**Kick-off: foldable mini camera quadcopter**

We need a ready-to-fly mini quadcopter with a live camera, for a toy brand that sells online to beginners. It goes out by parcel and is carried in a pocket. First flights end against furniture, and each broken arm that can't be replaced comes back as a return. Plan for 300,000 a year. This is a cheap product, so cost matters at every step.

**Carrying and handling**
- Folded, with propellers fitted: at most 70 x 60 x 35 mm.
- Flying mass: under 30 g.
- Arms stay open in flight and folded in the parcel against a 2 N push at the motor.
- It takes a 20 N press of a hand on top, and a 10 N finger push sideways at the motor of an open arm.
- A new propeller goes on by hand. A new arm needs a screwdriver and no soldering.

**Flying**
- Six minutes a charge, indoors, with the picture on.
- It holds its height by itself.
- Live picture on a phone, 640 x 480 at 25 frames a second, looking ahead and down.
- Control and picture reach 30 m.
- A jammed rotor or a lost link stops the motors.

**Charging**
- Our existing USB lead must fit. It ends in a keyed two-way plug of 1.25 mm pitch and supplies 5 V.
- Full within an hour.

The handset is a separate project. The factory has moulding, a toolroom, machining, sheet metal, printing, die cutting, electronics assembly and packing. Its suppliers cover small motors, batteries, radio and camera modules, fasteners, springs, castings and wire goods.

---

Heights are from the ground. The origin lies under the centre of the four rotors. The model doesn't yet have the changes that I call for below: it still has the 200 mAh cell, with its bay and charging current, the detent leaves of point 5, and no rotor guards.

## Getting four rotors into a pocket

**1. The arms fold.** I choose 36 mm propellers on centres 62 mm across and 50.5 mm fore and aft. On a rigid frame, with the blades turned lengthwise, that is 50.5 + 36 = 86.5 mm long, against the 70 mm allowed. So each arm turns about an upright pivot at x ±16.8, y ±19.5, with its motor 15.3 mm out. Opened, it sweeps 22° toward its end of the body. The rotor disc then starts 31 - 18 = 13 mm from the centreline, outside the canopy's 12.3 mm.

**2. The front arms fold less than the rear ones.** If all four lay parallel to the flanks, the pods on one side would be 39 - 2 x 15.3 = 8.4 mm apart. Their latches, which then face each other, need 2 x 4.85 = 9.7 mm. The rear arms therefore fold 112° and lie along the flanks. The front arms stop at 96° and lie outside them. The rear pair folds first.

**3. The motor pods are the legs.** Each pod runs down into a stepped foot, so there is no separate landing gear. The belly's floor stands 8.1 mm off the ground.

## Pivots that neither jam nor flop

**4. The screw tightens on a boss, not on the arm.** The arm's 3.2 mm eye turns on a 3.0 mm boss moulded in the belly. The frame's upper cheek lands on the end of that boss. The arm has 0.1 mm of air above and below, however tight the 1.4 x 5 mm screw is.

**5. A moulded leaf holds each position.** Friction from a tightened screw would fade as the nylon creeps. A ball and spring at each pivot would add eight small pieces. Instead a leaf on the frame, 3.4 mm wide, clicks over ridges on the eye. The need is 2 N x 15.3 mm = 31 N·mm. I estimate 40 N·mm, or 2.6 N at the motor. The rotor's reaction is only 0.45 N·mm. The leaf's bending strain is about 1.5 x 1.25 x 0.45 / 4.8² = 3.7%, which is high for a part that clicks at every fold. Before release the leaf must get longer and wider, or the ridges lower, and the hold be worked out again.

**6. The shoulder's mouth is the stop.** A 10 N push gives 153 N·mm. The stop bears about 3.3 mm from the pivot, so it carries about 46 N.

## An arm with wires inside

**7. The arm splits at mid-height.** A one-piece tube would mean threading two 0.5 mm leads through it on 1.2 million arms a year. In a lower half and a cap, the leads are simply laid in.

The lower half's bar is 4.6 mm wide and solid for 1.6 mm of height near the pivot. Under the 10 N push, the lower half alone sees 10 x 11.4 / (1.6 x 4.6² / 6) = 20 MPa at the edge of the shoulder. For a landing on one foot I take 20 times the weight, about 5 N. That gives 5 x 11.4 / (4.6 x 1.6² / 6) = 29 MPa if the cap carries nothing, and less if both halves bend as one. Tongues and keys between the halves are there to make them share.

**8. The leads go round the pivot.** They pass the hub at 2.55 mm radius, five lead diameters. Folding takes up 2.55 x 1.68 rad = 4.3 mm at the front and 2.55 x 1.95 rad = 5.0 mm at the rear. A free loop in the belly gives that length through a 1.4 mm port.

## Lift and energy in 30 g

**9. Direct drive.** Geared motors could turn larger, slower propellers, but 55 mm discs would overlap on 50.5 mm centres, and the gears add pieces. I use 6 x 15 mm coreless motors with the propeller pressed on a 0.8 mm shaft. The figures per rotor are estimates:

| | Speed | Torque | Current | Thrust |
|---|---|---|---|---|
| Hover | 28,000 rpm | 0.28 mN·m | 0.47 A | 6 g |
| Full throttle | 35,000 rpm | 0.45 mN·m | 0.72 A | 10 g |

The motor gives 0.68 mN·m an ampere, so 0.72 A covers the full-throttle torque with 0.04 mN·m over for friction. Stall torque is 1.6 mN·m.

**10. A 200 mAh pouch cell.** At 25C it gives 5 A, against 3.2 A at full throttle with video. Hover with video takes 4 x 0.47 + 0.3 = 2.2 A, so a charge lasts 0.2 / 2.2 h = 5.5 minutes. A larger cell adds mass, which the rotors must also lift. Six minutes need one all the same: 2.2 A x 0.1 h = 0.22 Ah even at 24 g, with nothing in reserve. Before release the cell must be sized for the final mass, with a bigger bay and a stronger charging current.

## Stacking the body

**11. Two boards, one above the other.** End to end, the 51 mm flight board and the 28.7 mm WiFi board make 80 mm, too long. The cell lies lowest, the WiFi board 1.4 mm above it and the flight board on top. Floor vents let air past the cell, which I estimate at 52 °C after a flight in a 25 °C room.

**12. The camera is fixed in the nose, 27.5° down.** It is a bought 640 x 480 module that codes its own frames.

**13. Height hold needs still air at the barometer.** A 5 x 5 x 3 mm open-cell foam pad, stuck under a roof on the frame, covers the sensor.

**14. Screws in the frame, snaps in the canopy.** The four pivot screws also join frame and belly. The canopy has two loops that snap 0.5 mm over hooks on the frame, so it comes off without a tool.

**15. Stopping.** Each motor has its own transistor and current shunt. More than 1.2 A for 0.2 s counts as a jam, and firmware cuts the motors. A lost link does the same.

## How each family is made

At 300,000 a year, moulds pay for every plastic piece.

- **Belly, frame, arms, caps and propellers:** injection moulded PA6, for snaps, pivots and knocks. Walls are mostly 0.7 mm. The belly needs a slide for the lens recess.
- **Canopy and lens ring:** injection moulded ABS, for gloss. Two slides form the windows of the canopy's loops.
- **Boards:** 0.6 mm FR4, etched and reflowed.
- **Foam tape and barometer foam:** die cut.
- **Bought:** motors, cell, camera, lamps, switch, barometer, sockets and plugs, charge socket, eight tapping screws.

## Order of assembly

1. Glue the camera into the belly. Tape in the cell.
2. Fit the WiFi board with its link plug and flex, and drive two screws.
3. Press each motor into its arm, lay in the leads and snap on the cap.
4. Set the arms on their bosses, with the leads through the ports and the plugs standing up in nose and tail.
5. Stick the barometer foam to the frame, then screw the finished flight board under it.
6. Lower the frame and drive the four pivot screws. Try the folds.
7. Press in six plugs from above, the cell's last.
8. Snap on the canopy, glue in the lens ring, press on the propellers.

For a new arm, take off the canopy, six plugs and four screws, and lift the frame. The cell lies under the WiFi board's two further screws.

## Check against the brief

| Target | Verdict |
|---|---|
| Folded 70 x 60 x 35 mm | Met: about 62 x 53 x 30 mm with the blades turned in along the arms and no guards on; to be measured again with the bigger cell bay |
| Under 30 g | To be weighed with the larger cell and the rotor guards, which have less than 5 g between them: budget 22 g, but adding up the pieces gives about 25 g |
| Arms hold against 2 N | To be tested, also after long storage; 2.6 N estimated for a new leaf, but its preloaded nylon creeps too |
| 20 N on top | To be tested; the press goes from canopy to belly and out through the arms, 5 N to each foot, as in the landing case. Over one end, two feet take 10 N each: 58 MPa if the caps carry nothing, beyond damp nylon's yield, so the caps' share must be worked out and the bars deepened if it is too small |
| 10 N on an open arm | To be tested; the bar bends at about 20 MPa, but the stop's 0.9 mm wall and the boss are unproven |
| Propeller by hand, arm without soldering | Arm met, with plugs and screws; the propeller's push fit to be tested |
| Six minutes with picture | Missed: 5.5 minutes in hover at 4 x 6 = 24 g of thrust, with the cell run flat, and a little less at 25 g |
| Holds its height | To be tested at the final mass and on a low cell; full thrust is 4 x 10 = 40 g only on a fresh one |
| 640 x 480 at 25 frames, ahead and down | Camera met, by the module's rating and the 27.5° tilt; the picture on the phone isn't shown until the link is tested at 5 Mbit/s |
| 30 m reach | To be tested |
| Stops on a jam or lost link | To be tested |
| Existing lead, full in an hour | Ways, key and pitch match, but the lead's make and polarity must be checked against the PicoBlade socket; 0.2 Ah / 0.3 A = 40 minutes, plus the taper at the end and the wait while a cell hot from flight cools below 45 °C; to be tested |
| Cheap product | Not costed; pieces, moulds and assembly must be priced before release |

Weak spots that stay open:
- **WiFi supply.** At 3.6 V and full throttle the cell drops to 3.6 - 3.2 x 0.16 = 3.09 V, and I estimate 3.05 V at a chip that needs 3.0 V. There is no boost converter, so firmware must ease the throttle and land before the supply falls under 3.2 V. If that fails on an aged cell, the WiFi board needs a buck-boost converter, as a full cell stands above 3.3 V.
- **Detent leaves.** Once changed as in point 5, their strain and wear need a cycling test.
- **Hard landings.** At 29 MPa a lower arm half without help from its cap uses more than half the yield strength of damp nylon. A crash into furniture isn't covered by that sum: its load on the arm must be worked out, then tested.

## Bare blades

**Open propellers.** There are no guards, and at up to 35,000 rpm the blades can cut a beginner's fingers or hurt an eye. Before release each rotor needs a guard round its blade tips, tested for mass, lost thrust and crashes. It must come off by hand before folding and go back on before flight, as folded rings would run into each other and the canopy.

design.py (build123d, millimetres) builds the pieces and their assembly, and ends with product, the parts list, where each made piece names the folder of its shop programs. Its other words: bodies: what moves as one, the first standing still; joins: how the copies of a body hold; joints: a tree, each at 0 in the pose drawn; after: joints that move first; holds_by: the pair that keeps a setting, or hand, or load; stops: copies that meet at the end of a range; followers: pushed along until they touch; cables: drawn only; order: each copy with the way it comes from, and how far; show: about six seconds of the product at work; limbs: a latch, tab or flap that bends as part of its piece; yearly: how many are made in a year; spec: the ratings, loads, sizes and flows of such a product; drives: what moves each axis; tools: tool points with their payload; balances: it walks, flies, swims or balances. Part 1 of 2:

FILE: design.py
"""Folding pocket camera quadcopter: nose toward -y, its left side toward +x."""

import functools
import math

from build123d import *


# ---- Axes
PIVOT_X, PIVOT_Y = 16.8, 19.5
ARM_LENGTH = 15.3
SWEEP = 22  # an open arm points so far toward its own end of the body
FRONT_FOLD, REAR_FOLD = 96, 112  # the rear arms lie along the flank, the front ones outside them
BLADE_Z = 27.0
# corner: side in x, end in y, the way its rotor turns (1 anticlockwise), where its blades stand
CORNERS = {
    "front left": (1, -1, 1, 38),
    "front right": (-1, -1, -1, 151),
    "rear left": (1, 1, -1, 161),
    "rear right": (-1, 1, 1, 25),
}

# ---- Body
WALL, HOOD_WALL = 0.7, 0.96  # nylon frame and belly, ABS canopy
DRAFT = 1
# y, the crease's half width and height, the rim's half width and height, the floor's half width
ROWS = [
    (-33, 7.1, 20.5, 9.1, 17.3, 7.5),
    (-22, 8.7, 25.8, 11.4, 19.8, 9.8),
    (-11, 9.5, 28.4, 12.1, 20.7, 10.6),
    (0, 9.7, 29.2, 12.3, 20.8, 10.8),
    (11, 9.5, 28.6, 12.1, 20.6, 10.6),
    (22, 8.6, 26.2, 11.2, 19.6, 9.8),
    (33, 7.0, 21.8, 9.3, 17.7, 7.6),
]
CROWN = 0.7
FLOOR_Z = 8.1
OVERHANG = 0.1  # of the canopy's rim over the belly
END_RADIUS = 90  # nose and tail bulge a little in plan
NOSE_Y, LENS_Z, NOSE_LEAN = -28.2, 13.6, 27.5
TAIL_Y, TAIL_Z, TAIL_LEAN, HOOD_LEAN = 29.9, 18.3, 26, 7
NOSE_LIP = 0.6  # the canopy's edge over the nose face
LAMP_X, EYE_Y, EYE_Z = 8.0, -26.0, 24.2
EYE_WIDTH, EYE_LENGTH, EYE_BEVEL = 3.0, 4.1, 0.4
LOOP_X, LOOP_Y, LOOP_WIDTH, LOOP_THICK, LOOP_BOTTOM = 10.2, -3, 4.6, 1.05, 18.1  # the canopy's two snap loops
HOOK_WIDTH, HOOK_Z, HOOK_CATCH, HOOK_RAMP = 2.4, 19.1, 0.5, 25  # the ramp lets go under a firm pull
VENT_LENGTH, VENT_WIDTH = 5.4, 1.2
END_VENT_X, END_VENT_Y = (-7.2, -4.8, -2.4, 0, 2.4, 4.8, 7.2), (-19, 20.5)  # in the floor beyond the cell
SIDE_VENT_X, SIDE_VENT_Y, SIDE_VENT_LENGTH = (-7.9, 7.9), (-4.8, -2.4, 0, 2.4, 4.8), 3.4  # air for the cell's flanks and the WiFi board

# ---- Shoulders
CHEEK_RADIUS, CHEEK_SWEEP, CHEEK_FLARE = 4.5, 30, 4  # its flanks open by the flare toward the body
CHEEK_ROOT, SLOT_ROOT, SLOT_WALL = 9.3, 11.95, 0.9
PORT_WIDTH, PORT_SILL = 1.4, 18.8  # the motor leads slide through it into the belly
PORT_START, PORT_END = 3.6, 7.7  # behind the pivot: from inside the arm's slot right through the wall
CHEEK_BOTTOM, SLOT_Z, SEAM_Z, CHEEK_TOP = 15.6, 17.2, 21.0, 24.25
CHEEK_SLOPE, CHEEK_CROWN = 1.5, 16
UPPER_ROUND, LOWER_ROUND = 2.4, 1.3
BRACES, BRACE_THICK = ((8.9, 10.6, 18.6), (8.0, 21.3, 19.4)), 0.8  # inner edge, y and top of the ribs behind a shoulder
BOSS_D, BOSS_TOP = 3.0, 21.5
SLEEVE_D = 4.6
SCREW_D, PILOT_D, CLEAR_D = 1.4, 1.1, 1.6  # for 1.4 mm tapping screws
PIVOT_SCREW, BOARD_SCREW = 5, 4  # lengths
HEAD_D, HEAD_HEIGHT = 2.7, 1.2
COUNTERBORE_D, SEAT_Z = 3.5, 22.8
MARK_D, MARK_OFFSET = 1.2, 4.2
# The detent: a ridge on the arm's eye clicks into the groove of a leaf on the frame; 5 N on it hold 40 mN m, nearly 3 N at the pod
RIDGE_RADIUS, RIDGE_LAND, RIDGE_TOP, DETENT_FLANK = 3.45, 0.5, 18.2, 55
LEAF_FACE, LEAF_WIDTH, LEAF_TIP, LEAF_ROOT = 2.9, 3.4, 1.0, 1.5  # its distance from the pivot, and its thickness at both ends
LEAF_TIP_Z, LEAF_ROOT_Z, LEAF_PAD = 17.35, 23.0, 5.4  # it hangs from a pad under the cheek's roof
LEAF_PRELOAD = 0.25  # drawn so far into the ridge; the eye's play takes 0.1 of it

# ---- Frame
RAIL_X, RAIL_HEIGHT, RAIL_HALF = 10.1, 2.3, 12.5
BEAM_Y, BEAM_WIDTH, BEAM_THICK, BEAM_RIB = 15.3, 3.8, 0.9, 1.9
POST_D, POST_TOP = 3.0, 24.8
PEG_X, PEG_D, PEG_HOLE = 4.5, 1.1, 1.3

# ---- Arms, along +x from the pivot
BAR_WIDTH, BAR_BOTTOM, SPLIT_Z, BAR_TOP = 4.6, 17.3, 19.1, 20.9
ARM_WALL, CAP_ROOF = 0.7, 0.8
CORE_END, CHANNEL_WIDTH = 9.4, 1.4  # the bar is solid under the leads' channel
TONGUE_START, KEY_LENGTH = 5.0, 0.8  # two tongues rise into the cap between its keys, so that the halves bend as one
EYE_BORE, HUB_D, EYE_RADIUS = 3.2, 4.5, 2.7
WIRE_GAP_Z, BAR_START = 18.9, 2.7  # the leads leave the bar here and pass round the hub
POD_D, POD_BOTTOM, POD_TOP, POD_MOUTH = 7.8, 6.4, 23.7, 5.3
MOUTH_STEP, MOUTH_LIP, BAR_ROUND = 0.3, 0.25, 0.25
STEP_D, STEP_Z, FOOT_D = 5.3, 2.8, 4.1
DUCT_WIDTH, DUCT_REACH, DUCT_WALL = 3.1, 5.3, 0.65
LATCH_WIDTH, LATCH_GAP, LATCH_REACH, LATCH_BOTTOM, LATCH_TOP = 4.0, 0.35, 4.85, 16.2, 22.6
LATCH_KNEE, LATCH_ROOT = 19.6, 20.5  # the legs are free of the pod up to the root: 2% strain over the barb
WINDOW_WIDTH, LUG_WIDTH, CATCH_Z, CATCH, CATCH_PLAY = 2.3, 2.1, 16.9, 0.3, 0.12
SEAT_D, SEAT_LENGTH, POD_BORE = 5.9, 10, 6.3  # over three crush ribs, for a 6 mm motor

# ---- Motors and propellers
MOTOR_D, MOTOR_LENGTH, MOTOR_Z = 6, 15, 7.8
SHAFT_D, SHAFT_LENGTH = 0.8, 5
SPINNER_D, SPINNER_BELOW, SPINNER_ABOVE, SPINNER_VENT = 3.1, 3.5, 2.6, 0.6
SPINNER_BORE, SPINNER_GRIP = 0.85, 0.7  # between and over three crush ribs
# radius, chord in plan, thickness
BLADE = [(0.9, 2.0, 0.9), (4, 4.2, 0.8), (7, 5.7, 0.75), (10, 6.3, 0.75), (13, 5.8, 0.75), (15.3, 4.6, 0.7), (16.8, 3.1, 0.65), (17.6, 1.8, 0.6), (18, 0.6, 0.5)]
ROOT_ANGLE, TIP_ANGLE = 23, 12
BLADE_EDGE = 0.4

# ---- Camera
DISH_D, BEAD_WIDTH, RING_LAND = 11.8, 0.55, 0.3
RING_D, RING_BORE, RING_FRONT, RING_DISH, RING_SEAT = 9.5, 5.8, 0.45, 0.3, 1.7
BARREL_D, BARREL_FRONT, LENS_D = 5.6, 0.8, 2.6
CAMERA_SIZE, CAMERA_DEPTH, PAD_DEPTH = 7, 2.6, 2.4
SEAT_FLARE, PAD_SLOPE = 30, 24  # the dish clears a level slide, and the pad behind it the core

# ---- Electrics
CELL_WIDTH, CELL_LENGTH, CELL_HEIGHT, CELL_Y = 17, 27, 6.5, 2.5  # a 651725 pouch and 2 mm for its protection circuit
CELL_PLAY, CELL_RIB, CELL_AIR = 0.4, 2.5, 1.4  # room at each end, the height of the end ribs, and air above it
TAPE_WIDTH, TAPE_LENGTH, TAPE_THICK, TAPE_CORNER = 12, 18, 0.5, 1
BOARD_THICK = 0.6
BOARD_WIDTH, BOARD_FRONT, BOARD_REAR, BOARD_CORNER = 20, -21.2, 23.2, 1.5
BOARD_NOTCH, BOARD_TAB_X = 1.2, 11.1
NOSE_TAB, TAIL_TAB = (10.6, -22.8), (4.4, 28.2)  # width and end; they carry the front motors' sockets and the charge socket
WIFI_WIDTH, WIFI_FRONT, WIFI_REAR = 19.6, -16.2, 12.5
WIFI_POST_X, WIFI_POST_Y, POST_CORE_D, POST_CORE_Z = 6.6, -14.1, 1.7, 12.6
SWITCH_X, SWITCH_Y, SWITCH_TRAVEL = 10.5, 6.5, 1.5
SWITCH_LENGTH, SWITCH_WIDTH, SWITCH_HEIGHT, KNOB_LENGTH = 6.7, 2.6, 1.4, 2.3
SWITCH_WINDOW, SWITCH_SILL = 6.4, 18.2
LAMP_AT_X, LAMP_Y, LAMP_Z, LAMP_PAD_Y, LAMP_PITCH, LAMP_HOLE = 7.4, -21.4, 22.0, -19.4, 2.54, 0.8
# Charge socket: Molex PicoBlade 53048, 2 ways; its mouth is flush with the tail
CHARGE_MOUTH_Y, CHARGE_WIDTH, CHARGE_LENGTH, CHARGE_HEIGHT = 29.3, 4.25, 5.5, 3.5
CHARGE_PITCH, CHARGE_LEGS, CHARGE_HOLE = 1.25, 4.5, 0.5
# Plugs and sockets of the leads: Molex Pico-EZmate 78172 and 78171, pressed together from above
PLUG_PITCH, SOCKET_BACK, SOCKET_MOUTH, SOCKET_HEIGHT, SOCKET_WALL, PLUG_AXIS = 1.2, 2.0, 2.5, 1.5, 0.6, 0.9
MOTOR_WAYS, LINK_WAYS, CELL_WAYS = 2, 3, 5
MOTOR_SOCKET_AT = {-1: (2.65, -19.9), 1: (5.6, 7.0)}  # left side, front and rear
CELL_SOCKET_AT, LINK_SOCKET_AT, WIFI_SOCKET_Y = (4.7, 20.2), (-5.2, 20.2), 9.5
BARO_AT, BARO_SIZE = (0, 10.6), (2, 2.5, 0.95)
FOAM_SIZE, FOAM_THICK, FOAM_CORNER = 5, 3, 0.5
RADIO_AERIAL_AT, WIFI_AERIAL_AT = (-8.5, -7.2), (-0.9, 11.3)
FLEX_MOUTH_Y = -11.9
LEAD_D, CELL_LEAD_D = 0.5, 0.7
BIGHT_X, BIGHT_Y, BIGHT_Z = 7.2, 21.2, 11.3  # the lowest point of the slack in a motor's leads
BIGHT_START = 5.3  # behind the pivot: the leads turn down over the port's sill, short of the lamps' legs

DECK_Z = FLOOR_Z + WALL
CELL_Z = DECK_Z + TAPE_THICK
WIFI_Z = CELL_Z + CELL_HEIGHT + CELL_AIR
BOARD_Z = SEAM_Z - BOARD_THICK
MOTOR_TOP = MOTOR_Z + MOTOR_LENGTH
POD_CEILING = POD_TOP - ARM_WALL
SHAFT_END = MOTOR_TOP + SHAFT_LENGTH - BLADE_Z  # above the blades' plane
WRAP_RADIUS = HUB_D / 2 + LEAD_D / 2 + 0.05  # of the motor leads round the hub
WIFI_POSTS = [(side * WIFI_POST_X, WIFI_POST_Y) for side in (-1, 1)]
PEGS = [(PEG_X, -BEAM_Y), (PEG_X, BEAM_Y)]
BOTTOM = (Align.CENTER, Align.CENTER, Align.MIN)
TOP = (Align.CENTER, Align.CENTER, Align.MAX)


def tan(degrees):
    return math.tan(math.radians(degrees))


def polar(radius, degrees):
    return Vector(radius, 0).rotate(Axis.Z, degrees)


def leaning(y, z, lean, way):
    """The plane of an end face that looks along way * y and down by lean; its y runs up the face."""
    return Plane((0, y, z), x_dir=(-way, 0, 0), z_dir=Vector(0, way, -tan(lean)))


NOSE = leaning(NOSE_Y, LENS_Z, NOSE_LEAN, -1)
TAIL = leaning(TAIL_Y, TAIL_Z, TAIL_LEAN, 1)
HOOD_TAIL = leaning(TAIL_Y, TAIL_Z, -HOOD_LEAN, 1)


# ---- Bodies that several pieces and their moulds are cut from
def behind(face, depth=0.0):
    """All that lies more than depth behind a bulging end face."""
    with BuildPart() as part:
        with Locations(face.location * Location((0, 0, -END_RADIUS), (90, 0, 0))):
            Cylinder(END_RADIUS - depth, 160)
    return part.part


def under_rim(lift=0.0):
    """All that lies under the arched seam between canopy and belly."""
    seam = [(y, z + lift) for y, _, _, _, z, _ in ROWS]
    with BuildPart() as part:
        with BuildSketch(Plane.YZ):
            with BuildLine():
                Spline(seam)
                Polyline(seam[-1], (80, seam[-1][1]), (80, -40), (-80, -40), (-80, seam[0][1]), seam[0])
            make_face()
        extrude(amount=80, both=True)
    return part.part


@functools.cache
def hood(inset=0.0, skirt=0.5):
    """The canopy's form, inset under its outside: a crowned back between two creases, and full flanks."""
    with BuildPart() as part:
        for k, (y, crease_x, crease_z, rim_x, rim_z, _) in enumerate(ROWS):
            before, after = ROWS[max(k - 1, 0)], ROWS[min(k + 1, len(ROWS) - 1)]
            drop = inset * math.hypot(1, (after[2] - before[2]) / (after[0] - before[0]))
            rise = crease_z - rim_z
            crease = (crease_x - 0.5 * inset, crease_z - 0.95 * drop)
            knee = (rim_x - inset - rise * tan(2), rim_z + (0.3 + 0.038 * rise) * rise - 0.45 * drop)
            rim = (rim_x - inset, rim_z - skirt)
            with BuildSketch(Plane.XZ.offset(-y)):
                with BuildLine():
                    flank = Bezier(rim, knee, crease)
                    ThreePointArc(crease, (0, crease_z + CROWN - drop), (-crease[0], crease[1]))
                    mirror(flank, Plane.YZ)
                    Line((-rim[0], rim[1]), rim)
                make_face()
        loft()
    return part.part


@functools.cache
def tub(inset=0.0, coaming=0.5):
    """The belly's form, inset under its outside: a flat floor, and flanks that swell toward the rim."""
    with BuildPart() as part:
        for y, _, _, rim_x, rim_z, floor_x in ROWS:
            rise = rim_z - FLOOR_Z
            rim = (rim_x - OVERHANG - inset, rim_z + coaming)
            knee = (rim[0] - 0.6 * rise * tan(2), rim_z - 0.6 * rise)
            chine = (floor_x - 0.8 * inset, FLOOR_Z + inset)
            with BuildSketch(Plane.XZ.offset(-y)):
                with BuildLine():
                    flank = Bezier(chine, knee, rim)
                    Line(rim, (-rim[0], rim[1]))
                    mirror(flank, Plane.YZ)
                    Line((-chine[0], chine[1]), chine)
                make_face()
        loft()
    return part.part


def cheek_outline(inset, root):
    """Plan of the rear left shoulder: round about the pivot, and widening to the body at x = root."""
    pivot, radius = Vector(PIVOT_X, PIVOT_Y), CHEEK_RADIUS - inset
    outer_way, inner_way = CHEEK_SWEEP - CHEEK_FLARE, CHEEK_SWEEP + CHEEK_FLARE
    outer, inner = pivot + polar(radius, outer_way + 90), pivot + polar(radius, inner_way - 90)
    with BuildSketch() as plan:
        with BuildLine():
            ThreePointArc(inner, pivot + polar(radius, CHEEK_SWEEP), outer)
            Polyline(outer, (root, outer.Y - (outer.X - root) * tan(outer_way)), (root, inner.Y - (inner.X - root) * tan(inner_way)), inner)
        make_face()
    return plan.sketch


def at_corner(shape, side, end):
    """A rear left feature, mirrored to another corner."""
    shape = shape.mirror(Plane.YZ) if side < 0 else shape
    return shape.mirror(Plane.XZ) if end < 0 else shape


def four(shape):
    return [at_corner(shape, side, end) for side, end, _, _ in CORNERS.values()]


def pivots(z):
    return [(side * PIVOT_X, end * PIVOT_Y, z) for side, end, _, _ in CORNERS.values()]


def cheek_top(inset=0.0):
    normal = polar(tan(CHEEK_SLOPE), CHEEK_SWEEP) + Vector(0, 0, 1)
    return Plane((PIVOT_X, PIVOT_Y, CHEEK_TOP - inset), x_dir=polar(1, CHEEK_SWEEP - 90), z_dir=normal)


@functools.cache
def upper_cheek(inset=0.0, root=CHEEK_ROOT, skirt=0.0):
    """The rear left upper cheek as a solid: crowned across, falling toward its tip and well rounded."""
    with BuildPart() as part:
        with BuildSketch(Plane.XY.offset(SEAM_Z - skirt)):
            add(cheek_outline(inset - skirt * tan(DRAFT), root))
        extrude(amount=6 + skirt, taper=DRAFT)
        with Locations(cheek_top().location * Location((0, 0, -CHEEK_CROWN), (90, 0, 0))):
            Cylinder(CHEEK_CROWN - inset, 40, mode=Mode.INTERSECT)
        top = part.faces().filter_by(GeomType.CYLINDER).sort_by(SortBy.AREA)[-1]
        fillet(top.edges().sort_by(Axis.X)[1:], UPPER_ROUND - inset)
    return part.part


def lower_cheek():
    with BuildPart() as part:
        with BuildSketch(Plane.XY.offset(SEAM_Z)):
            add(cheek_outline(0, CHEEK_ROOT))
        extrude(amount=CHEEK_BOTTOM - SEAM_Z, taper=DRAFT)
        fillet(part.faces().sort_by(Axis.Z)[0].edges().sort_by(Axis.X)[1:], LOWER_ROUND)
    return part.part


def behind_pivot(z):
    """At the rear left pivot: x points away from the open arm, y toward the side that it folds to."""
    return Plane((PIVOT_X, PIVOT_Y, z), x_dir=polar(1, SWEEP + 180), z_dir=(0, 0, 1))


def arm_slot(side, end):
    """The room of an arm in its shoulder; the two flanks of its mouth are the open and the folded stop."""
    fold = FRONT_FOLD if end < 0 else REAR_FOLD
    pivot, half, shut = Vector(PIVOT_X, PIVOT_Y), BAR_WIDTH / 2, SWEEP - fold
    with BuildPart() as part:
        with BuildSketch(Plane.XY.offset(SLOT_Z)):
            add(cheek_outline(SLOT_WALL, SLOT_ROOT))
        extrude(amount=6, taper=-DRAFT)
        with BuildSketch(behind_pivot(PORT_SILL)):
            with Locations(((PORT_START + PORT_END) / 2, -WRAP_RADIUS + 0.1)):
                Rectangle(PORT_END - PORT_START, PORT_WIDTH)
        extrude(amount=4, taper=-2)
        open_stop, shut_stop = pivot + polar(half, SWEEP + 90), pivot + polar(half, shut - 90)
        with BuildSketch(Plane.XY.offset(SLOT_Z)):
            Polygon(shut_stop, shut_stop + polar(9, shut), pivot + polar(11, SWEEP - fold / 2), open_stop + polar(9, SWEEP), open_stop, align=None)
        extrude(amount=6, taper=-DRAFT / 2)
    return at_corner(part.part, side, end)


def switch_notch():
    with BuildPart() as part:
        with BuildSketch(Plane.XY.offset(SWITCH_SILL)):
            with Locations((SWITCH_X + 1, SWITCH_Y)):
                Rectangle(4, SWITCH_WINDOW)
        extrude(amount=4, taper=-3)
    return part.part


def charge_notch():
    """The opening round the charge socket, half in the belly's tail and half in the canopy's."""
    with BuildPart() as part:
        with Locations((0, CHARGE_MOUTH_Y, BOARD_Z - CHARGE_HEIGHT / 2)):
            Box(CHARGE_WIDTH + 0.45, 4, CHARGE_HEIGHT + 0.4)
    return part.part


def turned(*points, rounds=()):
    """A solid of revolution about z from its (radius, z) outline; rounds: (corner's number, radius)."""
    with BuildPart() as part:
        with BuildSketch(Plane.XZ) as outline:
            Polygon(*points, align=None)
            for corner, radius in rounds:
                fillet(outline.vertices().sort_by_distance((*points[corner], 0))[0], radius)
        revolve(axis=Axis.Z)
    return part.part


def crush_ribs(grip, bore, width, from_z, to_z, lead_in):
    """Three ribs in a bore about z, which a shaft flattens; beyond to_z they run out into the wall."""
    with BuildPart() as ribs:
        for angle in (0, 120, 240):
            with BuildSketch(Plane.XZ.rotated((0, 0, angle))):
                Polygon((grip / 2, from_z), (grip / 2, to_z), (bore / 2, to_z + lead_in), (bore / 2, from_z), align=None)
            extrude(amount=width / 2, both=True)
    return ribs.part


def lens_dish():
    """The recess in the nose, along the lens's axis: a groove, a bead, the ring's conical seat and the barrel's hole."""
    rim, seat, hole, flare = DISH_D / 2, RING_D / 2 + 0.05, BARREL_D / 2 + 0.05, tan(SEAT_FLARE)
    lip = RING_FRONT + RING_LAND
    return turned(
        (0, 0.1), (rim + 0.1, 0.1), (rim - 0.3, -0.5), (rim - BEAD_WIDTH, -0.25), (seat + 0.3, -0.3), (seat, -lip),
        (seat - (RING_SEAT - lip) * flare, -RING_SEAT), (hole + (PAD_DEPTH - RING_SEAT) * flare, -RING_SEAT),
        (hole - 0.1 * flare, -PAD_DEPTH - 0.1), (0, -PAD_DEPTH - 0.1),
    ).moved(NOSE.location)


def diamond_bevel(side):
    """The flared mouth of a lamp opening, square to the canopy."""
    skin = Plane((LAMP_X, EYE_Y, EYE_Z), x_dir=(1, 0, -tan(20)), z_dir=(tan(20), -tan(23), 1))
    with BuildPart() as part:
        for height, grow in ((-EYE_BEVEL - 0.25, 0.85), (0.7, 1.95)):
            with BuildSketch(skin.offset(height)):
                add(diamond(grow))
        loft()
    return at_corner(part.part, side, 1)


def diamond(grow=1.0):
    across, along = grow * EYE_WIDTH / 2, grow * EYE_LENGTH / 2
    with BuildSketch() as plan:
        Polygon((across, 0), (0, along), (-across, 0), (0, -along), align=None)
    return plan.sketch


def nose_rebate(clear=0.1):
    """The step inside the canopy's front edge that takes the nose wall."""
    with BuildPart() as part:
        add(hood(NOSE_LIP - clear, 1.2))
        add(behind(NOSE, WALL + clear), mode=Mode.SUBTRACT)
    return part.part


# ---- Moulded pieces of the body
def loop_window():
    """The window of the left snap loop, which a slide forms from under the rim."""
    with BuildPart() as part:
        with Locations((LOOP_X - 0.5, LOOP_Y, HOOK_Z - 0.02)):
            Box(LOOP_THICK + 1, HOOK_WIDTH + 0.4, 1.6, align=(Align.MIN, Align.CENTER, Align.MIN))
    return part.part


def make_canopy():
    with BuildPart() as loop:
        foot, outer = LOOP_X + 0.1, LOOP_X + LOOP_THICK
        with BuildSketch(Plane.XZ.offset(-LOOP_Y)):
            Polygon(
                (foot, LOOP_BOTTOM), (outer - 0.03, LOOP_BOTTOM), (outer, SEAM_Z), (outer + 0.4, SEAM_Z + 0.4),
                (outer - 0.1, 25.2), (LOOP_X - 0.1, 27.5), (LOOP_X, LOOP_BOTTOM + 0.2), align=None,
            )
        extrude(amount=LOOP_WIDTH / 2, both=True)
        add(loop_window(), mode=Mode.SUBTRACT)
    with BuildPart() as room:
        add(hood(HOOD_WALL, 1))
        add(behind(HOOD_TAIL, HOOD_WALL), mode=Mode.INTERSECT)
    with BuildPart() as canopy:
        add(hood())
        add(behind(HOOD_TAIL), mode=Mode.INTERSECT)
        tail_edges = canopy.faces().sort_by(Axis.Y)[-1].edges().sort_by(Axis.Z)[1:]
        fillet(tail_edges, HOOD_WALL)
        add(behind(NOSE), mode=Mode.INTERSECT)
        add(room.part, mode=Mode.SUBTRACT)
        add(under_rim(), mode=Mode.SUBTRACT)
        add(nose_rebate(), mode=Mode.SUBTRACT)
        add(charge_notch(), mode=Mode.SUBTRACT)
        # Arches over the shoulders
        add(four(cheek_arch()), mode=Mode.SUBTRACT)
        # Lamp openings
        with BuildSketch(Plane.XY.offset(EYE_Z)):
            with Locations((LAMP_X, EYE_Y), (-LAMP_X, EYE_Y)):
                add(diamond())
        extrude(amount=5, both=True, mode=Mode.SUBTRACT)
        add([diamond_bevel(1), diamond_bevel(-1)], mode=Mode.SUBTRACT)
        # Two loops that snap over the frame's hooks
        add([loop.part, at_corner(loop.part, -1, 1)])
    return canopy.part


def cheek_arch():
    return upper_cheek(-0.1, CHEEK_ROOT - 0.3, 3)


def detent_leaf():
    """A tapered leaf that hangs behind the rear left pivot, with a V groove for the ridges of the arm's eye.

    On the folding side its face falls back, as a ramp for the ridge and to clear the folded bar.
    """
    half, seat, run = LEAF_WIDTH / 2, RIDGE_RADIUS - LEAF_PRELOAD, 1 / tan(DETENT_FLANK)
    mouth, floor = RIDGE_LAND / 2 + (seat - LEAF_FACE) * run, RIDGE_LAND / 2 - 0.08 * run
    with BuildPart() as part:
        for z, thick, grow in ((LEAF_TIP_Z, LEAF_TIP, 0), (LEAF_ROOT_Z + 0.1, LEAF_ROOT, 0.05)):
            face, side = LEAF_FACE - grow, half + grow
            with BuildSketch(behind_pivot(z)):
                Polygon(
                    (face + 0.2, -side), (face + thick, -side), (face + thick, side), (face + 0.4, side), (face, mouth + 0.3), (face, mouth - grow / 2),
                    (seat + 0.08 - grow, floor - grow / 2), (seat + 0.08 - grow, grow / 2 - floor), (face, grow / 2 - mouth), (face, 0.4 - side), align=None,
                )
        loft(ruled=True)
    return part.part


def leaf_pad():
    """It stiffens the cheek's roof over the leaf, from the screw's sleeve to the root wall."""
    with BuildPart() as part:
        with BuildSketch(behind_pivot(LEAF_ROOT_Z)):
            Rectangle(9, LEAF_PAD, align=(Align.MIN, Align.CENTER))
        extrude(amount=2)
    return part.part


def foam_roof():
    """A roof that stands out from the rear beam and holds the foam on the barometer."""
    edge, tip, low = BEAM_Y - BEAM_WIDTH / 2, BARO_AT[1] - FOAM_SIZE / 2, SEAM_Z + FOAM_THICK
    with BuildPart() as part:
        with BuildSketch(Plane.YZ):
            Polygon((edge, SEAM_Z), (BEAM_Y, SEAM_Z), (BEAM_Y, SEAM_Z + BEAM_THICK), (edge + WALL, SEAM_Z + BEAM_THICK),
                    (edge + WALL - 0.05, low + WALL), (tip, low + WALL), (tip, low), (edge - 0.05, low), align=None)
        extrude(amount=FOAM_SIZE / 2, both=True)
    return part.part


def make_frame():
    with BuildPart() as hollow:
        add(upper_cheek(WALL, CHEEK_ROOT + WALL, 0.5))
        with Locations((PIVOT_X, PIVOT_Y, SEAM_Z)):
            Cone(SLEEVE_D / 2, SLEEVE_D / 2 + 4 * tan(DRAFT), 4, align=BOTTOM, mode=Mode.SUBTRACT)
        add(leaf_pad(), mode=Mode.SUBTRACT)
    with BuildPart() as cheek:
        add(upper_cheek())
        add(hollow.part, mode=Mode.SUBTRACT)
        add(detent_leaf())
        # Socket for the end of the boss, screw hole and counterbore
        socket, bore = BOSS_D / 2 + 0.1, COUNTERBORE_D / 2
        with Locations((PIVOT_X, PIVOT_Y)):
            add(turned(
                (0, SEAM_Z), (socket + 0.15, SEAM_Z), (socket, SEAM_Z + 0.15), (socket, BOSS_TOP), (CLEAR_D / 2, BOSS_TOP),
                (CLEAR_D / 2, SEAT_Z), (bore - 0.1, SEAT_Z), (bore + 0.2, CHEEK_TOP + 1), (0, CHEEK_TOP + 1),
            ), mode=Mode.SUBTRACT)
        # The small round dimple inboard of the screw
        with Locations(Vector(PIVOT_X, PIVOT_Y, CHEEK_TOP + MARK_OFFSET * tan(CHEEK_SLOPE) - 0.15) - polar(MARK_OFFSET, CHEEK_SWEEP)):
            Cylinder(MARK_D / 2, 1, align=BOTTOM, mode=Mode.SUBTRACT)
    with BuildPart() as frame:
        # Two cross beams, with a post for each board screw and two pegs for the board
        with BuildSketch(Plane.XY.offset(SEAM_Z)):
            with Locations((0, -BEAM_Y), (0, BEAM_Y)):
                Rectangle(2 * CHEEK_ROOT + WALL, BEAM_WIDTH)
        extrude(amount=BEAM_THICK)
        with BuildSketch(Plane.XY.offset(SEAM_Z + BEAM_THICK)):
            with Locations((0, -BEAM_Y), (0, BEAM_Y)):
                Rectangle(2 * CHEEK_ROOT + WALL, WALL + 0.1)
        extrude(amount=BEAM_RIB, taper=DRAFT)
        add(foam_roof())
        with Locations((0, -BEAM_Y, SEAM_Z), (0, BEAM_Y, SEAM_Z)):
            Cone(POST_D / 2 + 0.1, POST_D / 2, POST_TOP - SEAM_Z, align=BOTTOM)
            Cylinder(PILOT_D / 2, POST_TOP - SEAM_Z, align=BOTTOM, mode=Mode.SUBTRACT)
            Cone(SCREW_D / 2 + 0.1, PILOT_D / 2, 0.25, align=BOTTOM, mode=Mode.SUBTRACT)
        with Locations([(x, y, SEAM_Z) for x, y in PEGS]):
            Cone(PEG_D / 2 - 0.1, PEG_D / 2, BOARD_THICK, align=TOP)
        add(four(cheek.part))
        # Two rails; each springs inward to let its hook into a loop of the canopy
        with BuildPart(mode=Mode.PRIVATE) as rail:
            with BuildSketch(Plane.XY.offset(SEAM_Z)):
                with Locations((RAIL_X - 0.4, 0)):
                    Rectangle(0.8, 2 * RAIL_HALF)
            extrude(amount=RAIL_HEIGHT, taper=DRAFT)
            add([at_corner(upper_cheek(WALL / 2, CHEEK_ROOT - 1, 0.5), 1, end) for end in (-1, 1)], mode=Mode.SUBTRACT)
            heel, tip, nib = HOOK_Z - (LOOP_X - RAIL_X) * tan(HOOK_RAMP), LOOP_X + HOOK_CATCH, HOOK_Z + HOOK_CATCH * tan(HOOK_RAMP)
            with BuildSketch(Plane.XZ.offset(-LOOP_Y)):
                Polygon((RAIL_X - 0.8, SEAM_Z), (RAIL_X - 0.75, heel), (RAIL_X, heel), (tip, nib), (tip, nib + 0.15), (RAIL_X, nib + 1.1), (RAIL_X, SEAM_Z), align=None)
            extrude(amount=HOOK_WIDTH / 2, both=True)
        add([rail.part, at_corner(rail.part, -1, 1)])
    return frame.part


def make_belly():
    with BuildPart() as nose_wall:
        add(hood(NOSE_LIP, 1.2))
        add(behind(NOSE, WALL), mode=Mode.SUBTRACT)
        add(behind(NOSE), mode=Mode.INTERSECT)
    with BuildPart() as room:
        add(tub(WALL, 3))
        add(behind(NOSE, WALL), mode=Mode.INTERSECT)
        add(behind(TAIL, WALL), mode=Mode.INTERSECT)
    with BuildPart() as pad:
        # The wall follows the lens dish inward, and two ribs clock the camera
        flat = CAMERA_SIZE * 0.6
        add(turned((0, -PAD_DEPTH), (flat, -PAD_DEPTH), (flat + (PAD_DEPTH - 0.6) / tan(PAD_SLOPE), -0.6), (0, -0.6)).moved(NOSE.location))
        with BuildSketch(NOSE.offset(-0.6)):
            with Locations([(side * (CAMERA_SIZE / 2 + 0.1 + WALL / 2), -3) for side in (-1, 1)]):
                Rectangle(WALL, 11)
        extrude(amount=-PAD_DEPTH - 0.6, taper=DRAFT)
        add(tub(WALL / 2, 3), mode=Mode.INTERSECT)
    with BuildPart() as braces:
        # Two ribs behind each shoulder take an arm's push to the floor; the inner ones flank the cell
        for x, y, top in BRACES:
            with BuildSketch(Plane.XY.offset(DECK_Z)):
                with Locations([(side * (x + 2), end * y) for side, end, _, _ in CORNERS.values()]):
                    Rectangle(4, BRACE_THICK)
            extrude(amount=top - DECK_Z, taper=0.55)
        # A ledge on each inner rib carries the WiFi board clear of the cell, with a lead-in for both
        bay, edge = BRACES[0][0], WIFI_WIDTH / 2 + 0.15
        half = [(bay, WIFI_Z - 0.8), (bay + 0.3, WIFI_Z), (edge, WIFI_Z), (edge + 0.3, SEAM_Z)]
        with BuildSketch(Plane.XZ):
            Polygon(*half, *[(-x, z) for x, z in reversed(half)], align=None)
        extrude(amount=BEAM_Y, both=True, mode=Mode.SUBTRACT)
        add(tub(WALL / 2, 3), mode=Mode.INTERSECT)
    with BuildPart() as belly:
        add(tub())
        add(under_rim(), mode=Mode.INTERSECT)
        add(behind(NOSE), mode=Mode.INTERSECT)
        add(behind(TAIL), mode=Mode.INTERSECT)
        add(four(lower_cheek()))
        add(room.part, mode=Mode.SUBTRACT)
        add(nose_wall.part)
        add(pad.part)
        add(braces.part)
        add(lens_dish(), mode=Mode.SUBTRACT)
        add([arm_slot(side, end) for side, end, _, _ in CORNERS.values()], mode=Mode.SUBTRACT)
        add([switch_notch(), charge_notch()], mode=Mode.SUBTRACT)
        # Pivot bosses with their pilot holes
        boss, tip = BOSS_D / 2, SEAT_Z - PIVOT_SCREW
        with Locations(pivots(0)):
            add(turned((0, SLOT_Z), (boss + 0.25, SLOT_Z), (boss + 0.02, SLOT_Z + 0.25), (boss - 0.02, BOSS_TOP - 0.3), (boss - 0.3, BOSS_TOP), (0, BOSS_TOP)))
            add(turned((0, tip - 0.7), (PILOT_D / 2, tip - 0.7), (PILOT_D / 2, BOSS_TOP - 0.25), (SCREW_D / 2 + 0.05, BOSS_TOP), (0, BOSS_TOP)), mode=Mode.SUBTRACT)
        # Ribs at the cell's two ends, each with a lead-in
        for end in (-1, 1):
            face, top = CELL_Y + end * (CELL_LENGTH / 2 + CELL_PLAY), DECK_Z + CELL_RIB
            with BuildSketch(Plane.YZ):
                Polygon(*[(face + end * y, z) for y, z in ((0, DECK_Z), (0.8, DECK_Z), (0.75, top), (0.35, top), (0.04, top - 0.8))][::end], align=None)
            extrude(amount=TAPE_WIDTH / 2, both=True)
        # Two posts for the WiFi board's screws, ahead of the cell and cored from below
        post, floor = POST_D / 2 - 0.1, POST_CORE_Z + WALL
        with Locations(WIFI_POSTS):
            add(turned(
                (0, DECK_Z), (post + 0.1, DECK_Z), (post, WIFI_Z), (SCREW_D / 2 + 0.05, WIFI_Z), (PILOT_D / 2, WIFI_Z - 0.25), (PILOT_D / 2, floor), (0, floor),
            ))
            add(turned((0, FLOOR_Z), (POST_CORE_D / 2, FLOOR_Z), (POST_CORE_D / 2 - 0.08, POST_CORE_Z), (0, POST_CORE_Z)), mode=Mode.SUBTRACT)
        # Vents
        with BuildSketch(Plane.XY.offset(DECK_Z)):
            with Locations([(x, y) for x in END_VENT_X for y in END_VENT_Y]):
                SlotOverall(VENT_LENGTH, VENT_WIDTH, rotation=90)
            with Locations([(x, y) for x in SIDE_VENT_X for y in SIDE_VENT_Y]):
                SlotOverall(SIDE_VENT_LENGTH, VENT_WIDTH)
        extrude(amount=-2 * WALL, mode=Mode.SUBTRACT)
    return belly.part


def make_lens_ring():
    """Dished toward the lens; its back lies at z = 0."""
    rim, bore, high = RING_D / 2, RING_BORE / 2, RING_SEAT - RING_FRONT
    with BuildPart() as ring:
        with BuildSketch(Plane.XZ):
            back = rim - (high - RING_LAND) * tan(SEAT_FLARE)
            Polygon((bore, 0), (back, 0), (rim, high - RING_LAND), (rim, high), (rim - 0.3, high), (bore + 0.02, high - RING_DISH), align=None)
        revolve(axis=Axis.Z)
    return ring.part


# ---- Arms
def ridges(fold):
    """Upright ridges on the eye: one holds the arm open, one to each side holds it folded. Their tops slope, to let the leaf down."""
    root, tip = EYE_RADIUS - 0.3, RIDGE_LAND / 2
    foot = tip + (RIDGE_RADIUS - root) / tan(DETENT_FLANK)
    with BuildPart() as part:
        with BuildSketch(Plane.XY.offset(BAR_BOTTOM)):
            with Locations([Rot(0, 0, angle) for angle in (180, 180 - fold, 180 + fold)]):
                Polygon((root, -foot), (RIDGE_RADIUS, -tip), (RIDGE_RADIUS, tip), (root, foot), align=None)
        extrude(amount=WIRE_GAP_Z - BAR_BOTTOM)
        add(turned((0, BAR_BOTTOM), (RIDGE_RADIUS + 0.1, BAR_BOTTOM), (RIDGE_RADIUS + 0.1, RIDGE_TOP - 0.1), (EYE_RADIUS + 0.1, WIRE_GAP_Z), (0, WIRE_GAP_Z)), mode=Mode.INTERSECT)
    return part.part


def duct(inset, to_z):
    """The wire duct on the pod's inner side, from the split to to_z."""
    reach, width = DUCT_REACH - inset, DUCT_WIDTH - 2 * inset
    with BuildPart() as part:
        with BuildSketch(Plane.XY.offset(SPLIT_Z)):
            with Locations((ARM_LENGTH - (reach + 1) / 2, 0)):
                RectangleRounded(reach - 1, width, 0.4)
        extrude(amount=to_z - SPLIT_Z, taper=0.6)
        if to_z < SPLIT_Z:
            with BuildSketch(Plane.XZ):
                with Locations((ARM_LENGTH - reach + 0.1, to_z)):
                    RectangleRounded(20, 30, 2.4 - inset, align=Align.MIN)
            extrude(amount=DUCT_WIDTH, both=True, mode=Mode.INTERSECT)
    return part.part


def bar_half(to_z):
    """Half of the hollow bar, from the split to to_z; it stops short of the hub where the leads pass."""
    gap_z, hollow_z = (BAR_TOP - CAP_ROOF,) * 2 if to_z > SPLIT_Z else (WIRE_GAP_Z, BAR_BOTTOM + ARM_WALL)
    with BuildPart() as part:
        with BuildSketch(Plane.XY.offset(SPLIT_Z)):
            Rectangle(ARM_LENGTH - 2, BAR_WIDTH, align=(Align.MIN, Align.CENTER))
        extrude(amount=to_z - SPLIT_Z, taper=DRAFT)
        if to_z > SPLIT_Z:
            fillet(part.edges().filter_by(Axis.X).group_by(Axis.Z)[-1], BAR_ROUND)
        with BuildSketch(Plane.XY.offset(SPLIT_Z)):
            Rectangle(2 * (ARM_LENGTH - POD_D / 2 - 0.2), BAR_WIDTH - 2 * ARM_WALL)
        extrude(amount=hollow_z - SPLIT_Z, mode=Mode.SUBTRACT)
        with BuildSketch(Plane.XY.offset(SPLIT_Z)):
            Rectangle(2 * BAR_START, 2 * BAR_WIDTH)
        extrude(amount=gap_z - SPLIT_Z, mode=Mode.SUBTRACT)
    return part.part


def beside_channel(from_x, to_x, reach):
    """Plan of two strips in the bar, from the leads' channel out to reach."""
    with BuildSketch() as plan:
        with Locations([((from_x + to_x) / 2, side * (reach + CHANNEL_WIDTH / 2) / 2) for side in (-1, 1)]):
            Rectangle(to_x - from_x, reach - CHANNEL_WIDTH / 2)
    return plan.sketch


def pod_side(outline, width):
    """A strip of that width on the pod's outer side, from its (radius, z) outline."""
    with BuildPart() as part:
        add(turned(*outline))
        Box(10, width, 60, align=(Align.MIN, Align.CENTER, Align.CENTER), mode=Mode.INTERSECT)
    return part.part


def motor_seat():
    """The inside of the lower pod: hollow foot, a ledge for the motor and a drafted bore."""
    foot, step = FOOT_D / 2 - ARM_WALL - 0.1, STEP_D / 2 - ARM_WALL - 0.1
    floor, ledge = POD_BOTTOM + ARM_WALL, MOTOR_D / 2 - 0.6
    return turned(
        (0, WALL), (foot, WALL), (foot + 0.05, STEP_Z + ARM_WALL), (step, STEP_Z + ARM_WALL), (step + 0.06, floor),
        (ledge, floor), (ledge, MOTOR_Z), (MOTOR_D / 2 + 0.04, MOTOR_Z),
        (POD_BORE / 2, SPLIT_Z - 0.2), (POD_BORE / 2 + 0.1, SPLIT_Z), (0, SPLIT_Z), rounds=[(1, 1.0)],
    )


def make_arm(fold):
    """The lower half: eye, bar, motor pod and stepped foot."""
    pod, step, foot = POD_D / 2, STEP_D / 2, FOOT_D / 2
    with BuildPart() as arm:
        add(bar_half(BAR_BOTTOM))
        add(ridges(fold))
        with Locations((0, 0, BAR_BOTTOM)):
            Cylinder(EYE_RADIUS, WIRE_GAP_Z - BAR_BOTTOM, align=BOTTOM)
            Cylinder(HUB_D / 2, SPLIT_Z - BAR_BOTTOM, align=BOTTOM)
            Cylinder(EYE_BORE / 2, 3, align=BOTTOM, mode=Mode.SUBTRACT)
            Cone(EYE_BORE / 2 + 0.2, EYE_BORE / 2, 0.2, align=BOTTOM, mode=Mode.SUBTRACT)
        # The bar is solid under the leads, and two tongues beside them rise into the cap
        inside = BAR_WIDTH / 2 - ARM_WALL
        with BuildSketch(Plane.XY.offset(BAR_BOTTOM + ARM_WALL)):
            with Locations((HUB_D / 2, 0)):
                Rectangle(CORE_END - HUB_D / 2, BAR_WIDTH - ARM_WALL, align=(Align.MIN, Align.CENTER))
            add(beside_channel(HUB_D / 2, ARM_LENGTH - MOTOR_D / 2, inside + 0.1))
        extrude(amount=WIRE_GAP_Z - BAR_BOTTOM - ARM_WALL)
        with BuildSketch(Plane.XY.offset(WIRE_GAP_Z)):
            add(beside_channel(TONGUE_START - KEY_LENGTH, ARM_LENGTH - MOTOR_D / 2, inside + 0.1))
        extrude(amount=SPLIT_Z - WIRE_GAP_Z)
        with BuildSketch(Plane.XY.offset(SPLIT_Z)):
            add(beside_channel(TONGUE_START, CORE_END, inside))
        extrude(amount=BAR_TOP - CAP_ROOF - 0.05 - SPLIT_Z)
        chamfer(arm.faces().sort_by(Axis.Z)[-2:].edges(), 0.15)
        add(duct(0, POD_BOTTOM + 0.1))
        with Locations((ARM_LENGTH, 0)):
            add(turned(
                (0, 0), (foot - 0.05, 0), (foot, STEP_Z), (step - 0.06, STEP_Z), (step, POD_BOTTOM), (pod - 0.12, POD_BOTTOM),
                (pod, SPLIT_Z), (0, SPLIT_Z), rounds=[(1, 1.7), (3, 0.4), (5, 0.9)],
            ))
            # The barb that the cap's latch loop snaps over
            low, tip = CATCH_Z + CATCH_PLAY, pod + LATCH_GAP + CATCH
            add(pod_side([(pod - 0.5, low), (tip, low), (tip, low + 0.3), (pod - 0.1, SPLIT_Z - 0.2), (pod - 0.5, SPLIT_Z - 0.2)], LUG_WIDTH))
            add(motor_seat(), mode=Mode.SUBTRACT)
            add(crush_ribs(SEAT_D, POD_BORE, 0.5, MOTOR_Z, MOTOR_Z + SEAT_LENGTH, 0.8))
        add(duct(DUCT_WALL, POD_BOTTOM + ARM_WALL), mode=Mode.SUBTRACT)
        with Locations((ARM_LENGTH - DUCT_REACH, 0, BAR_BOTTOM + ARM_WALL)):
            Box(2, DUCT_WIDTH - 2 * ARM_WALL, 2, align=BOTTOM, mode=Mode.SUBTRACT)
    return arm.part


def make_front_arm():
    return make_arm(FRONT_FOLD)


def make_rear_arm():
    return make_arm(REAR_FOLD)


def latch_relief():
    """The pod's wall is left out behind the two legs of the latch, so that they bend over their whole length."""
    pod, loop = POD_D / 2, POD_D / 2 + LATCH_GAP
    with BuildPart() as part:
        add(pod_side([(pod - 1.5, SPLIT_Z - 0.1), (loop, SPLIT_Z - 0.1), (loop, LATCH_KNEE - 0.2), (pod - 0.05, LATCH_ROOT), (pod - 1.5, LATCH_ROOT)], LATCH_WIDTH))
        Box(POD_D * 2, WINDOW_WIDTH, 60, mode=Mode.SUBTRACT)
    return part.part

def make_arm_cap():
    """The upper half: it closes the bar, shuts the motor in and carries the latch loop."""
    pod, loop, plate, mouth = POD_D / 2, POD_D / 2 + LATCH_GAP, BAR_TOP - CAP_ROOF, POD_MOUTH / 2
    with BuildPart() as latch:
        add(pod_side([
            (pod - 0.4, LATCH_TOP + 0.4), (pod - 0.4, SPLIT_Z), (loop, SPLIT_Z), (loop, LATCH_BOTTOM + 0.3),
            (loop + 0.15, LATCH_BOTTOM), (LATCH_REACH - 0.03, LATCH_BOTTOM), (LATCH_REACH, LATCH_KNEE),
        ], LATCH_WIDTH))
        with Locations((0, 0, CATCH_Z)):
            Box(2 * LATCH_REACH + 1, WINDOW_WIDTH, 8, align=BOTTOM, mode=Mode.SUBTRACT)
    with BuildPart() as cap:
        add(bar_half(BAR_TOP))
        with Locations((0, 0, BAR_TOP)):
            Cylinder(EYE_RADIUS, CAP_ROOF, align=TOP)
            Cylinder(HUB_D / 2, BAR_TOP - SPLIT_Z, align=TOP)
            Cylinder(EYE_BORE / 2, 3, align=TOP, mode=Mode.SUBTRACT)
        # A key at each end of the lower half's tongues
        with BuildSketch(Plane.XY.offset(plate)):
            for from_x, to_x in ((TONGUE_START - KEY_LENGTH, TONGUE_START), (CORE_END, ARM_LENGTH - MOTOR_D / 2)):
                add(beside_channel(from_x, to_x, BAR_WIDTH / 2 - ARM_WALL + 0.1))
        extrude(amount=SPLIT_Z - plate)
        add(duct(0, POD_TOP))
        with Locations((ARM_LENGTH, 0)):
            add(turned((0, SPLIT_Z), (pod, SPLIT_Z), (pod - 0.05, POD_TOP), (0, POD_TOP), rounds=[(2, 0.3)]))
            add(latch.part)
            add(turned(
                (0, SPLIT_Z), (POD_BORE / 2 + 0.1, SPLIT_Z), (POD_BORE / 2, SPLIT_Z + 0.2), (MOTOR_D / 2 + 0.05, POD_CEILING),
                (mouth - MOUTH_LIP, POD_CEILING), (mouth - MOUTH_LIP, POD_TOP - MOUTH_STEP), (mouth, POD_TOP - MOUTH_STEP), (mouth + 0.1, POD_TOP), (0, POD_TOP),
            ), mode=Mode.SUBTRACT)
            add(latch_relief(), mode=Mode.SUBTRACT)
        add(duct(DUCT_WALL, POD_CEILING), mode=Mode.SUBTRACT)
        with Locations((ARM_LENGTH - DUCT_REACH, 0, plate)):
            Box(2, DUCT_WIDTH - 2 * ARM_WALL, 2, align=TOP, mode=Mode.SUBTRACT)
    return cap.part


# ---- Propellers: the blades' plane is z = 0
def blade_slope(radius):
    return tan(ROOT_ANGLE) + (tan(TIP_ANGLE) - tan(ROOT_ANGLE)) * radius / BLADE[-1][0]


def make_propeller(hand):
    """hand 1 lifts when it turns anticlockwise. The blades are flat below and arched above."""
    with BuildPart() as blade:
        for radius, chord, thick in BLADE:
            half, rise, low = chord / 2, hand * chord / 2 * blade_slope(radius), -BLADE_EDGE / 2
            with BuildSketch(Plane.YZ.offset(radius)):
                with BuildLine():
                    Polyline((-half, -rise - low), (-half, -rise + low), (half, rise + low), (half, rise - low))
                    ThreePointArc((half, rise - low), (0, thick + low), (-half, -rise - low))
                make_face()
        loft()
    hub, bore, vent = SPINNER_D / 2, SPINNER_BORE / 2, SPINNER_VENT / 2
    with BuildPart() as propeller:
        add(turned((0, -SPINNER_BELOW), (hub - 0.08, -SPINNER_BELOW), (hub, -0.6), (hub, SPINNER_ABOVE), (0, SPINNER_ABOVE), rounds=[(3, 1.15)]))
        with PolarLocations(0, 2):
            add(blade.part)
        # Pushed on a 0.8 mm motor shaft until the step in the bore meets the shaft's end
        add(turned(
            (0, -SPINNER_BELOW), (bore + 0.25, -SPINNER_BELOW), (bore, 0.3 - SPINNER_BELOW), (bore, SHAFT_END),
            (vent, SHAFT_END), (vent + 0.03, SPINNER_ABOVE), (0, SPINNER_ABOVE),
        ), mode=Mode.SUBTRACT)
        add(crush_ribs(SPINNER_GRIP, SPINNER_BORE + 0.05, 0.2, SHAFT_END, 0.8 - SPINNER_BELOW, -0.4))
    return propeller.part


def make_propeller_a():
    return make_propeller(-1)


def make_propeller_b():
    return make_propeller(1)


# ---- Boards and foam
def make_flight_board():
    with BuildPart() as board:
        with BuildSketch() as plan:
            with Locations((0, (BOARD_FRONT + BOARD_REAR) / 2)):
                Rectangle(BOARD_WIDTH, BOARD_REAR - BOARD_FRONT)
            fillet(plan.vertices().group_by(Axis.Y)[-1], BOARD_CORNER)
            with Locations((BOARD_TAB_X, SWITCH_Y)):
                Rectangle(4, 9.6, align=(Align.MAX, Align.CENTER))  # carries the switch out to the flank
            for width, end in (NOSE_TAB, TAIL_TAB):
                with Locations((0, end / 2)):
                    Rectangle(width, abs(end))
            fillet([v for v in plan.vertices() if v.Y < BEAM_Y or abs(v.X) < TAIL_TAB[0]], 0.5)
            with Locations([(side * BOARD_WIDTH / 2, LOOP_Y) for side in (-1, 1)]):
                RectangleRounded(2 * BOARD_NOTCH, HOOK_WIDTH + 1.4, 0.5, mode=Mode.SUBTRACT)  # room for the hooks
            for x, y, d in board_holes():
                with Locations((x, y)):
                    Circle(d / 2, mode=Mode.SUBTRACT)
        extrude(amount=BOARD_THICK)
    return board.part


def lamp_pads(side):
    return [(side * LAMP_AT_X + way * LAMP_PITCH / 2, LAMP_PAD_Y) for way in (-1, 1)]


def board_holes():
    screws = [(0, end * BEAM_Y, CLEAR_D) for end in (-1, 1)]
    pegs = [(x, y, PEG_HOLE) for x, y in PEGS]
    legs = [(side * CHARGE_PITCH / 2, CHARGE_MOUTH_Y - CHARGE_LEGS, CHARGE_HOLE) for side in (-1, 1)]
    return screws + pegs + legs + [(x, y, LAMP_HOLE) for side in (-1, 1) for x, y in lamp_pads(side)]


def make_wifi_board():
    with BuildPart() as board:
        with BuildSketch():
            with Locations((0, (WIFI_FRONT + WIFI_REAR) / 2)):
                RectangleRounded(WIFI_WIDTH, WIFI_REAR - WIFI_FRONT, 1)
            with Locations(WIFI_POSTS):
                Circle(CLEAR_D / 2, mode=Mode.SUBTRACT)
        extrude(amount=BOARD_THICK)
    return board.part


def make_foam_tape():
    with BuildPart() as tape:
        with BuildSketch():
            RectangleRounded(TAPE_WIDTH, TAPE_LENGTH, TAPE_CORNER)
        extrude(amount=TAPE_THICK)
    return tape.part


def make_barometer_foam():
    with BuildPart() as foam:
        with BuildSketch():
            RectangleRounded(FOAM_SIZE, FOAM_SIZE, FOAM_CORNER)
        extrude(amount=FOAM_THICK)
    return foam.part


# ---- Bought pieces
def make_motor():
    """Can, magnet on its tube, two sintered bushes, and the end cap with its two solder tags."""
    can, bush, top = MOTOR_D / 2, SHAFT_D / 2 + 0.02, MOTOR_LENGTH
    with BuildPart() as motor:
        add(turned(
            (0, 0), (can - 0.15, 0), (can, 0.15), (can, top), (1.0, top), (0.9, top + 0.2), (bush, top + 0.2), (bush, top - 1.2), (0.6, top - 1.2),
            (0.6, 5.2), (bush, 5.2), (bush, 4), (2.0, 4), (2.0, top - 2), (0.9, top - 2), (0.9, top - 0.4), (can - 0.3, top - 0.4),
            (can - 0.3, 1), (0, 1), rounds=[(3, 0.3)],
        ))
        with Locations((-1.0, 0.4), (-1.0, -0.4)):
            Box(1, 0.5, 0.55, align=TOP)
    return motor.part


def make_motor_rotor():
    """Shaft, commutator and cup winding."""
    shaft, end = SHAFT_D / 2, MOTOR_LENGTH + SHAFT_LENGTH
    with BuildPart() as rotor:
        add(turned(
            (0, 1.05), (0.7, 1.05), (0.7, 3), (2.55, 3), (2.55, MOTOR_LENGTH - 1.2), (2.15, MOTOR_LENGTH - 1.2), (2.15, 3.6),
            (0.8, 3.6), (0.8, 3.95), (shaft, 3.95), (shaft, end - 0.05), (shaft - 0.05, end), (0, end),
        ))
    return rotor.part


def make_screw(length):
    """Pan-head tapping screw with a cross recess."""
    head, shank = HEAD_D / 2, SCREW_D / 2
    with BuildPart() as screw:
        add(turned((0, -length), (0.15, -length), (shank, 1.1 - length), (shank, 0), (head, 0), (head, HEAD_HEIGHT), (0, HEAD_HEIGHT), rounds=[(5, 0.55)]))
        for wings in (Plane.XZ, Plane.YZ):
            with BuildSketch(wings):
                Polygon((-0.3, 0.4), (0.3, 0.4), (0.9, HEAD_HEIGHT), (-0.9, HEAD_HEIGHT), align=None)
            extrude(amount=0.18, both=True, mode=Mode.SUBTRACT)
    return screw.part


def plug_width(ways):
    return PLUG_PITCH * (ways + 0.5)


def make_socket(ways):
    """Open above and toward +y, where the leads leave; a window in each side wall catches the plug."""
    width = plug_width(ways)
    with BuildPart() as socket:
        with Locations((0, -SOCKET_BACK)):
            Box(width + 2 * SOCKET_WALL, SOCKET_BACK + SOCKET_MOUTH, SOCKET_HEIGHT, align=(Align.CENTER, Align.MIN, Align.MIN))
        with Locations((0, 1 - SOCKET_BACK, 0.3)):
            Box(width, 6, 2, align=(Align.CENTER, Align.MIN, Align.MIN), mode=Mode.SUBTRACT)
        with Locations((0, 1, 0.3)):
            Box(width + 2, 1, 0.6, align=BOTTOM, mode=Mode.SUBTRACT)
    return socket.part


def make_plug(ways):
    """It fits its socket one way round only."""
    half = plug_width(ways) / 2
    with BuildPart() as plug:
        with Locations((0, 1 - SOCKET_BACK, 0.3)):
            Box(2 * half, SOCKET_BACK + SOCKET_MOUTH - 1, SOCKET_HEIGHT - 0.3, align=(Align.CENTER, Align.MIN, Align.MIN))
        with BuildSketch(Plane.XZ.offset(-1)):
            Polygon((-half, 0.35), (half, 0.35), (half + 0.3, 0.85), (-half - 0.3, 0.85), align=None)
        extrude(amount=0.45, both=True)
    return plug.part


def make_barometer():
    with BuildPart() as barometer:
        Box(*BARO_SIZE, align=BOTTOM)
        with Locations((0, 0.6, BARO_SIZE[2])):
            Cylinder(0.15, 0.2, align=TOP, mode=Mode.SUBTRACT)  # the pressure port
    return barometer.part


def make_cell():
    with BuildPart() as cell:
        Box(CELL_WIDTH, CELL_LENGTH, CELL_HEIGHT, align=BOTTOM)
        fillet(cell.edges().filter_by(Axis.Y), 1.5)
    return cell.part


def make_camera():
    """Sensor housing and lens barrel; z = 0 is the housing's front."""
    barrel, front = BARREL_D / 2, PAD_DEPTH - BARREL_FRONT
    with BuildPart() as camera:
        Box(CAMERA_SIZE, CAMERA_SIZE, CAMERA_DEPTH, align=TOP)
        add(turned(
            (0, 0), (barrel, 0), (barrel, front - 0.2), (barrel - 0.2, front), (2.05, front), (1.95, front - 0.3), (1.65, front - 0.3),
            (LENS_D / 2, front - 0.6), (LENS_D / 2, front - 1.2), (0, front - 1.2),
        ))
    return camera.part


def make_lens():
    with BuildPart() as lens:
        with BuildSketch(Plane.XZ):
            with BuildLine():
                Polyline((0, 1), (0, 0), (LENS_D / 2, 0), (LENS_D / 2, 0.6))
                RadiusArc((LENS_D / 2, 0.6), (0, 1), -2.4)
            make_face()
        revolve(axis=Axis.Z)
    return lens.part


def make_lamp():
    """A 3 mm lamp that looks along -y from its flange, with its legs bent down through the board."""
    reach, leg = LAMP_PAD_Y - LAMP_Y, 0.45
    with BuildPart() as lamp:
        add(turned((0, 0), (1.9, 0), (1.9, 1), (1.5, 1), (1.5, 5.2), (0, 5.2), rounds=[(4, 1.45)]), rotation=(90, 0, 0))
        for way in (-1, 1):
            with BuildSketch(Plane.YZ.offset(way * LAMP_PITCH / 2)):
                with BuildLine():
                    FilletPolyline((-0.5, 0), (reach, 0), (reach, BOARD_Z - 0.5 - LAMP_Z), radius=0.6)
                trace(line_width=leg)
            extrude(amount=leg / 2, both=True)
    return lamp.part


def make_switch():
    """The case hangs under z = 0, with its front at x = 0."""
    with BuildPart() as case:
        Box(SWITCH_WIDTH, SWITCH_LENGTH, SWITCH_HEIGHT, align=(Align.MAX, Align.CENTER, Align.MAX))
        with Locations((0, 0, -SWITCH_HEIGHT / 2)):
            Box(3.1, 1.3 + SWITCH_TRAVEL, 1.1, mode=Mode.SUBTRACT)
    return case.part


def make_switch_knob():
    with BuildPart() as knob:
        with Locations((KNOB_LENGTH, 0, -SWITCH_HEIGHT / 2)):
            Box(KNOB_LENGTH + 1.5, 1.3, 1.0, align=(Align.MAX, Align.CENTER, Align.CENTER))
    return knob.part


def make_charge_socket():
    """It hangs under z = 0 with its mouth at y = 0; its two legs go up through the board."""
    hanging, axis = (Align.CENTER, Align.MAX, Align.MAX), -CHARGE_HEIGHT / 2
    with BuildPart() as socket:
        Box(CHARGE_WIDTH, CHARGE_LENGTH, CHARGE_HEIGHT, align=hanging)
        with Locations((0, 0, -0.7)):
            Box(CHARGE_WIDTH - 1, 3.2, CHARGE_HEIGHT - 1.2, align=hanging, mode=Mode.SUBTRACT)
        with Locations((0, 0, 0.5 - CHARGE_HEIGHT)):
            Box(1.2, 3.2, 0.5, align=hanging, mode=Mode.SUBTRACT)  # the key of the plug
        for side in (-1, 1):
            with Locations((side * CHARGE_PITCH / 2, -0.8, axis)):
                Box(0.3, 3, 0.3, align=(Align.CENTER, Align.MAX, Align.CENTER))
            with Locations((side * CHARGE_PITCH / 2, -CHARGE_LEGS)):
                Box(0.3, 0.3, BOARD_THICK + 0.6, align=BOTTOM)
    return socket.part


# ---- Places
def arm_angle(corner):
    side, end, _, _ = CORNERS[corner]
    return 90 - side * (90 - end * SWEEP)


def arm_place(corner):
    side, end, _, _ = CORNERS[corner]
    return Location((side * PIVOT_X, end * PIVOT_Y, 0), (0, 0, arm_angle(corner)))


def on_arm(corner, *point):
    return (arm_place(corner) * Pos(*point)).position


def motor_place(corner):
    return arm_place(corner) * Pos(ARM_LENGTH, 0, MOTOR_Z)


def propeller_place(corner):
    return Location(on_arm(corner, ARM_LENGTH, 0, BLADE_Z), (0, 0, CORNERS[corner][3]))


def motor_socket_place(corner):
    side, end, _, _ = CORNERS[corner]
    x, y = MOTOR_SOCKET_AT[end]
    return Location((side * x, y, SEAM_Z), (0, 0, 0 if end > 0 else 180))
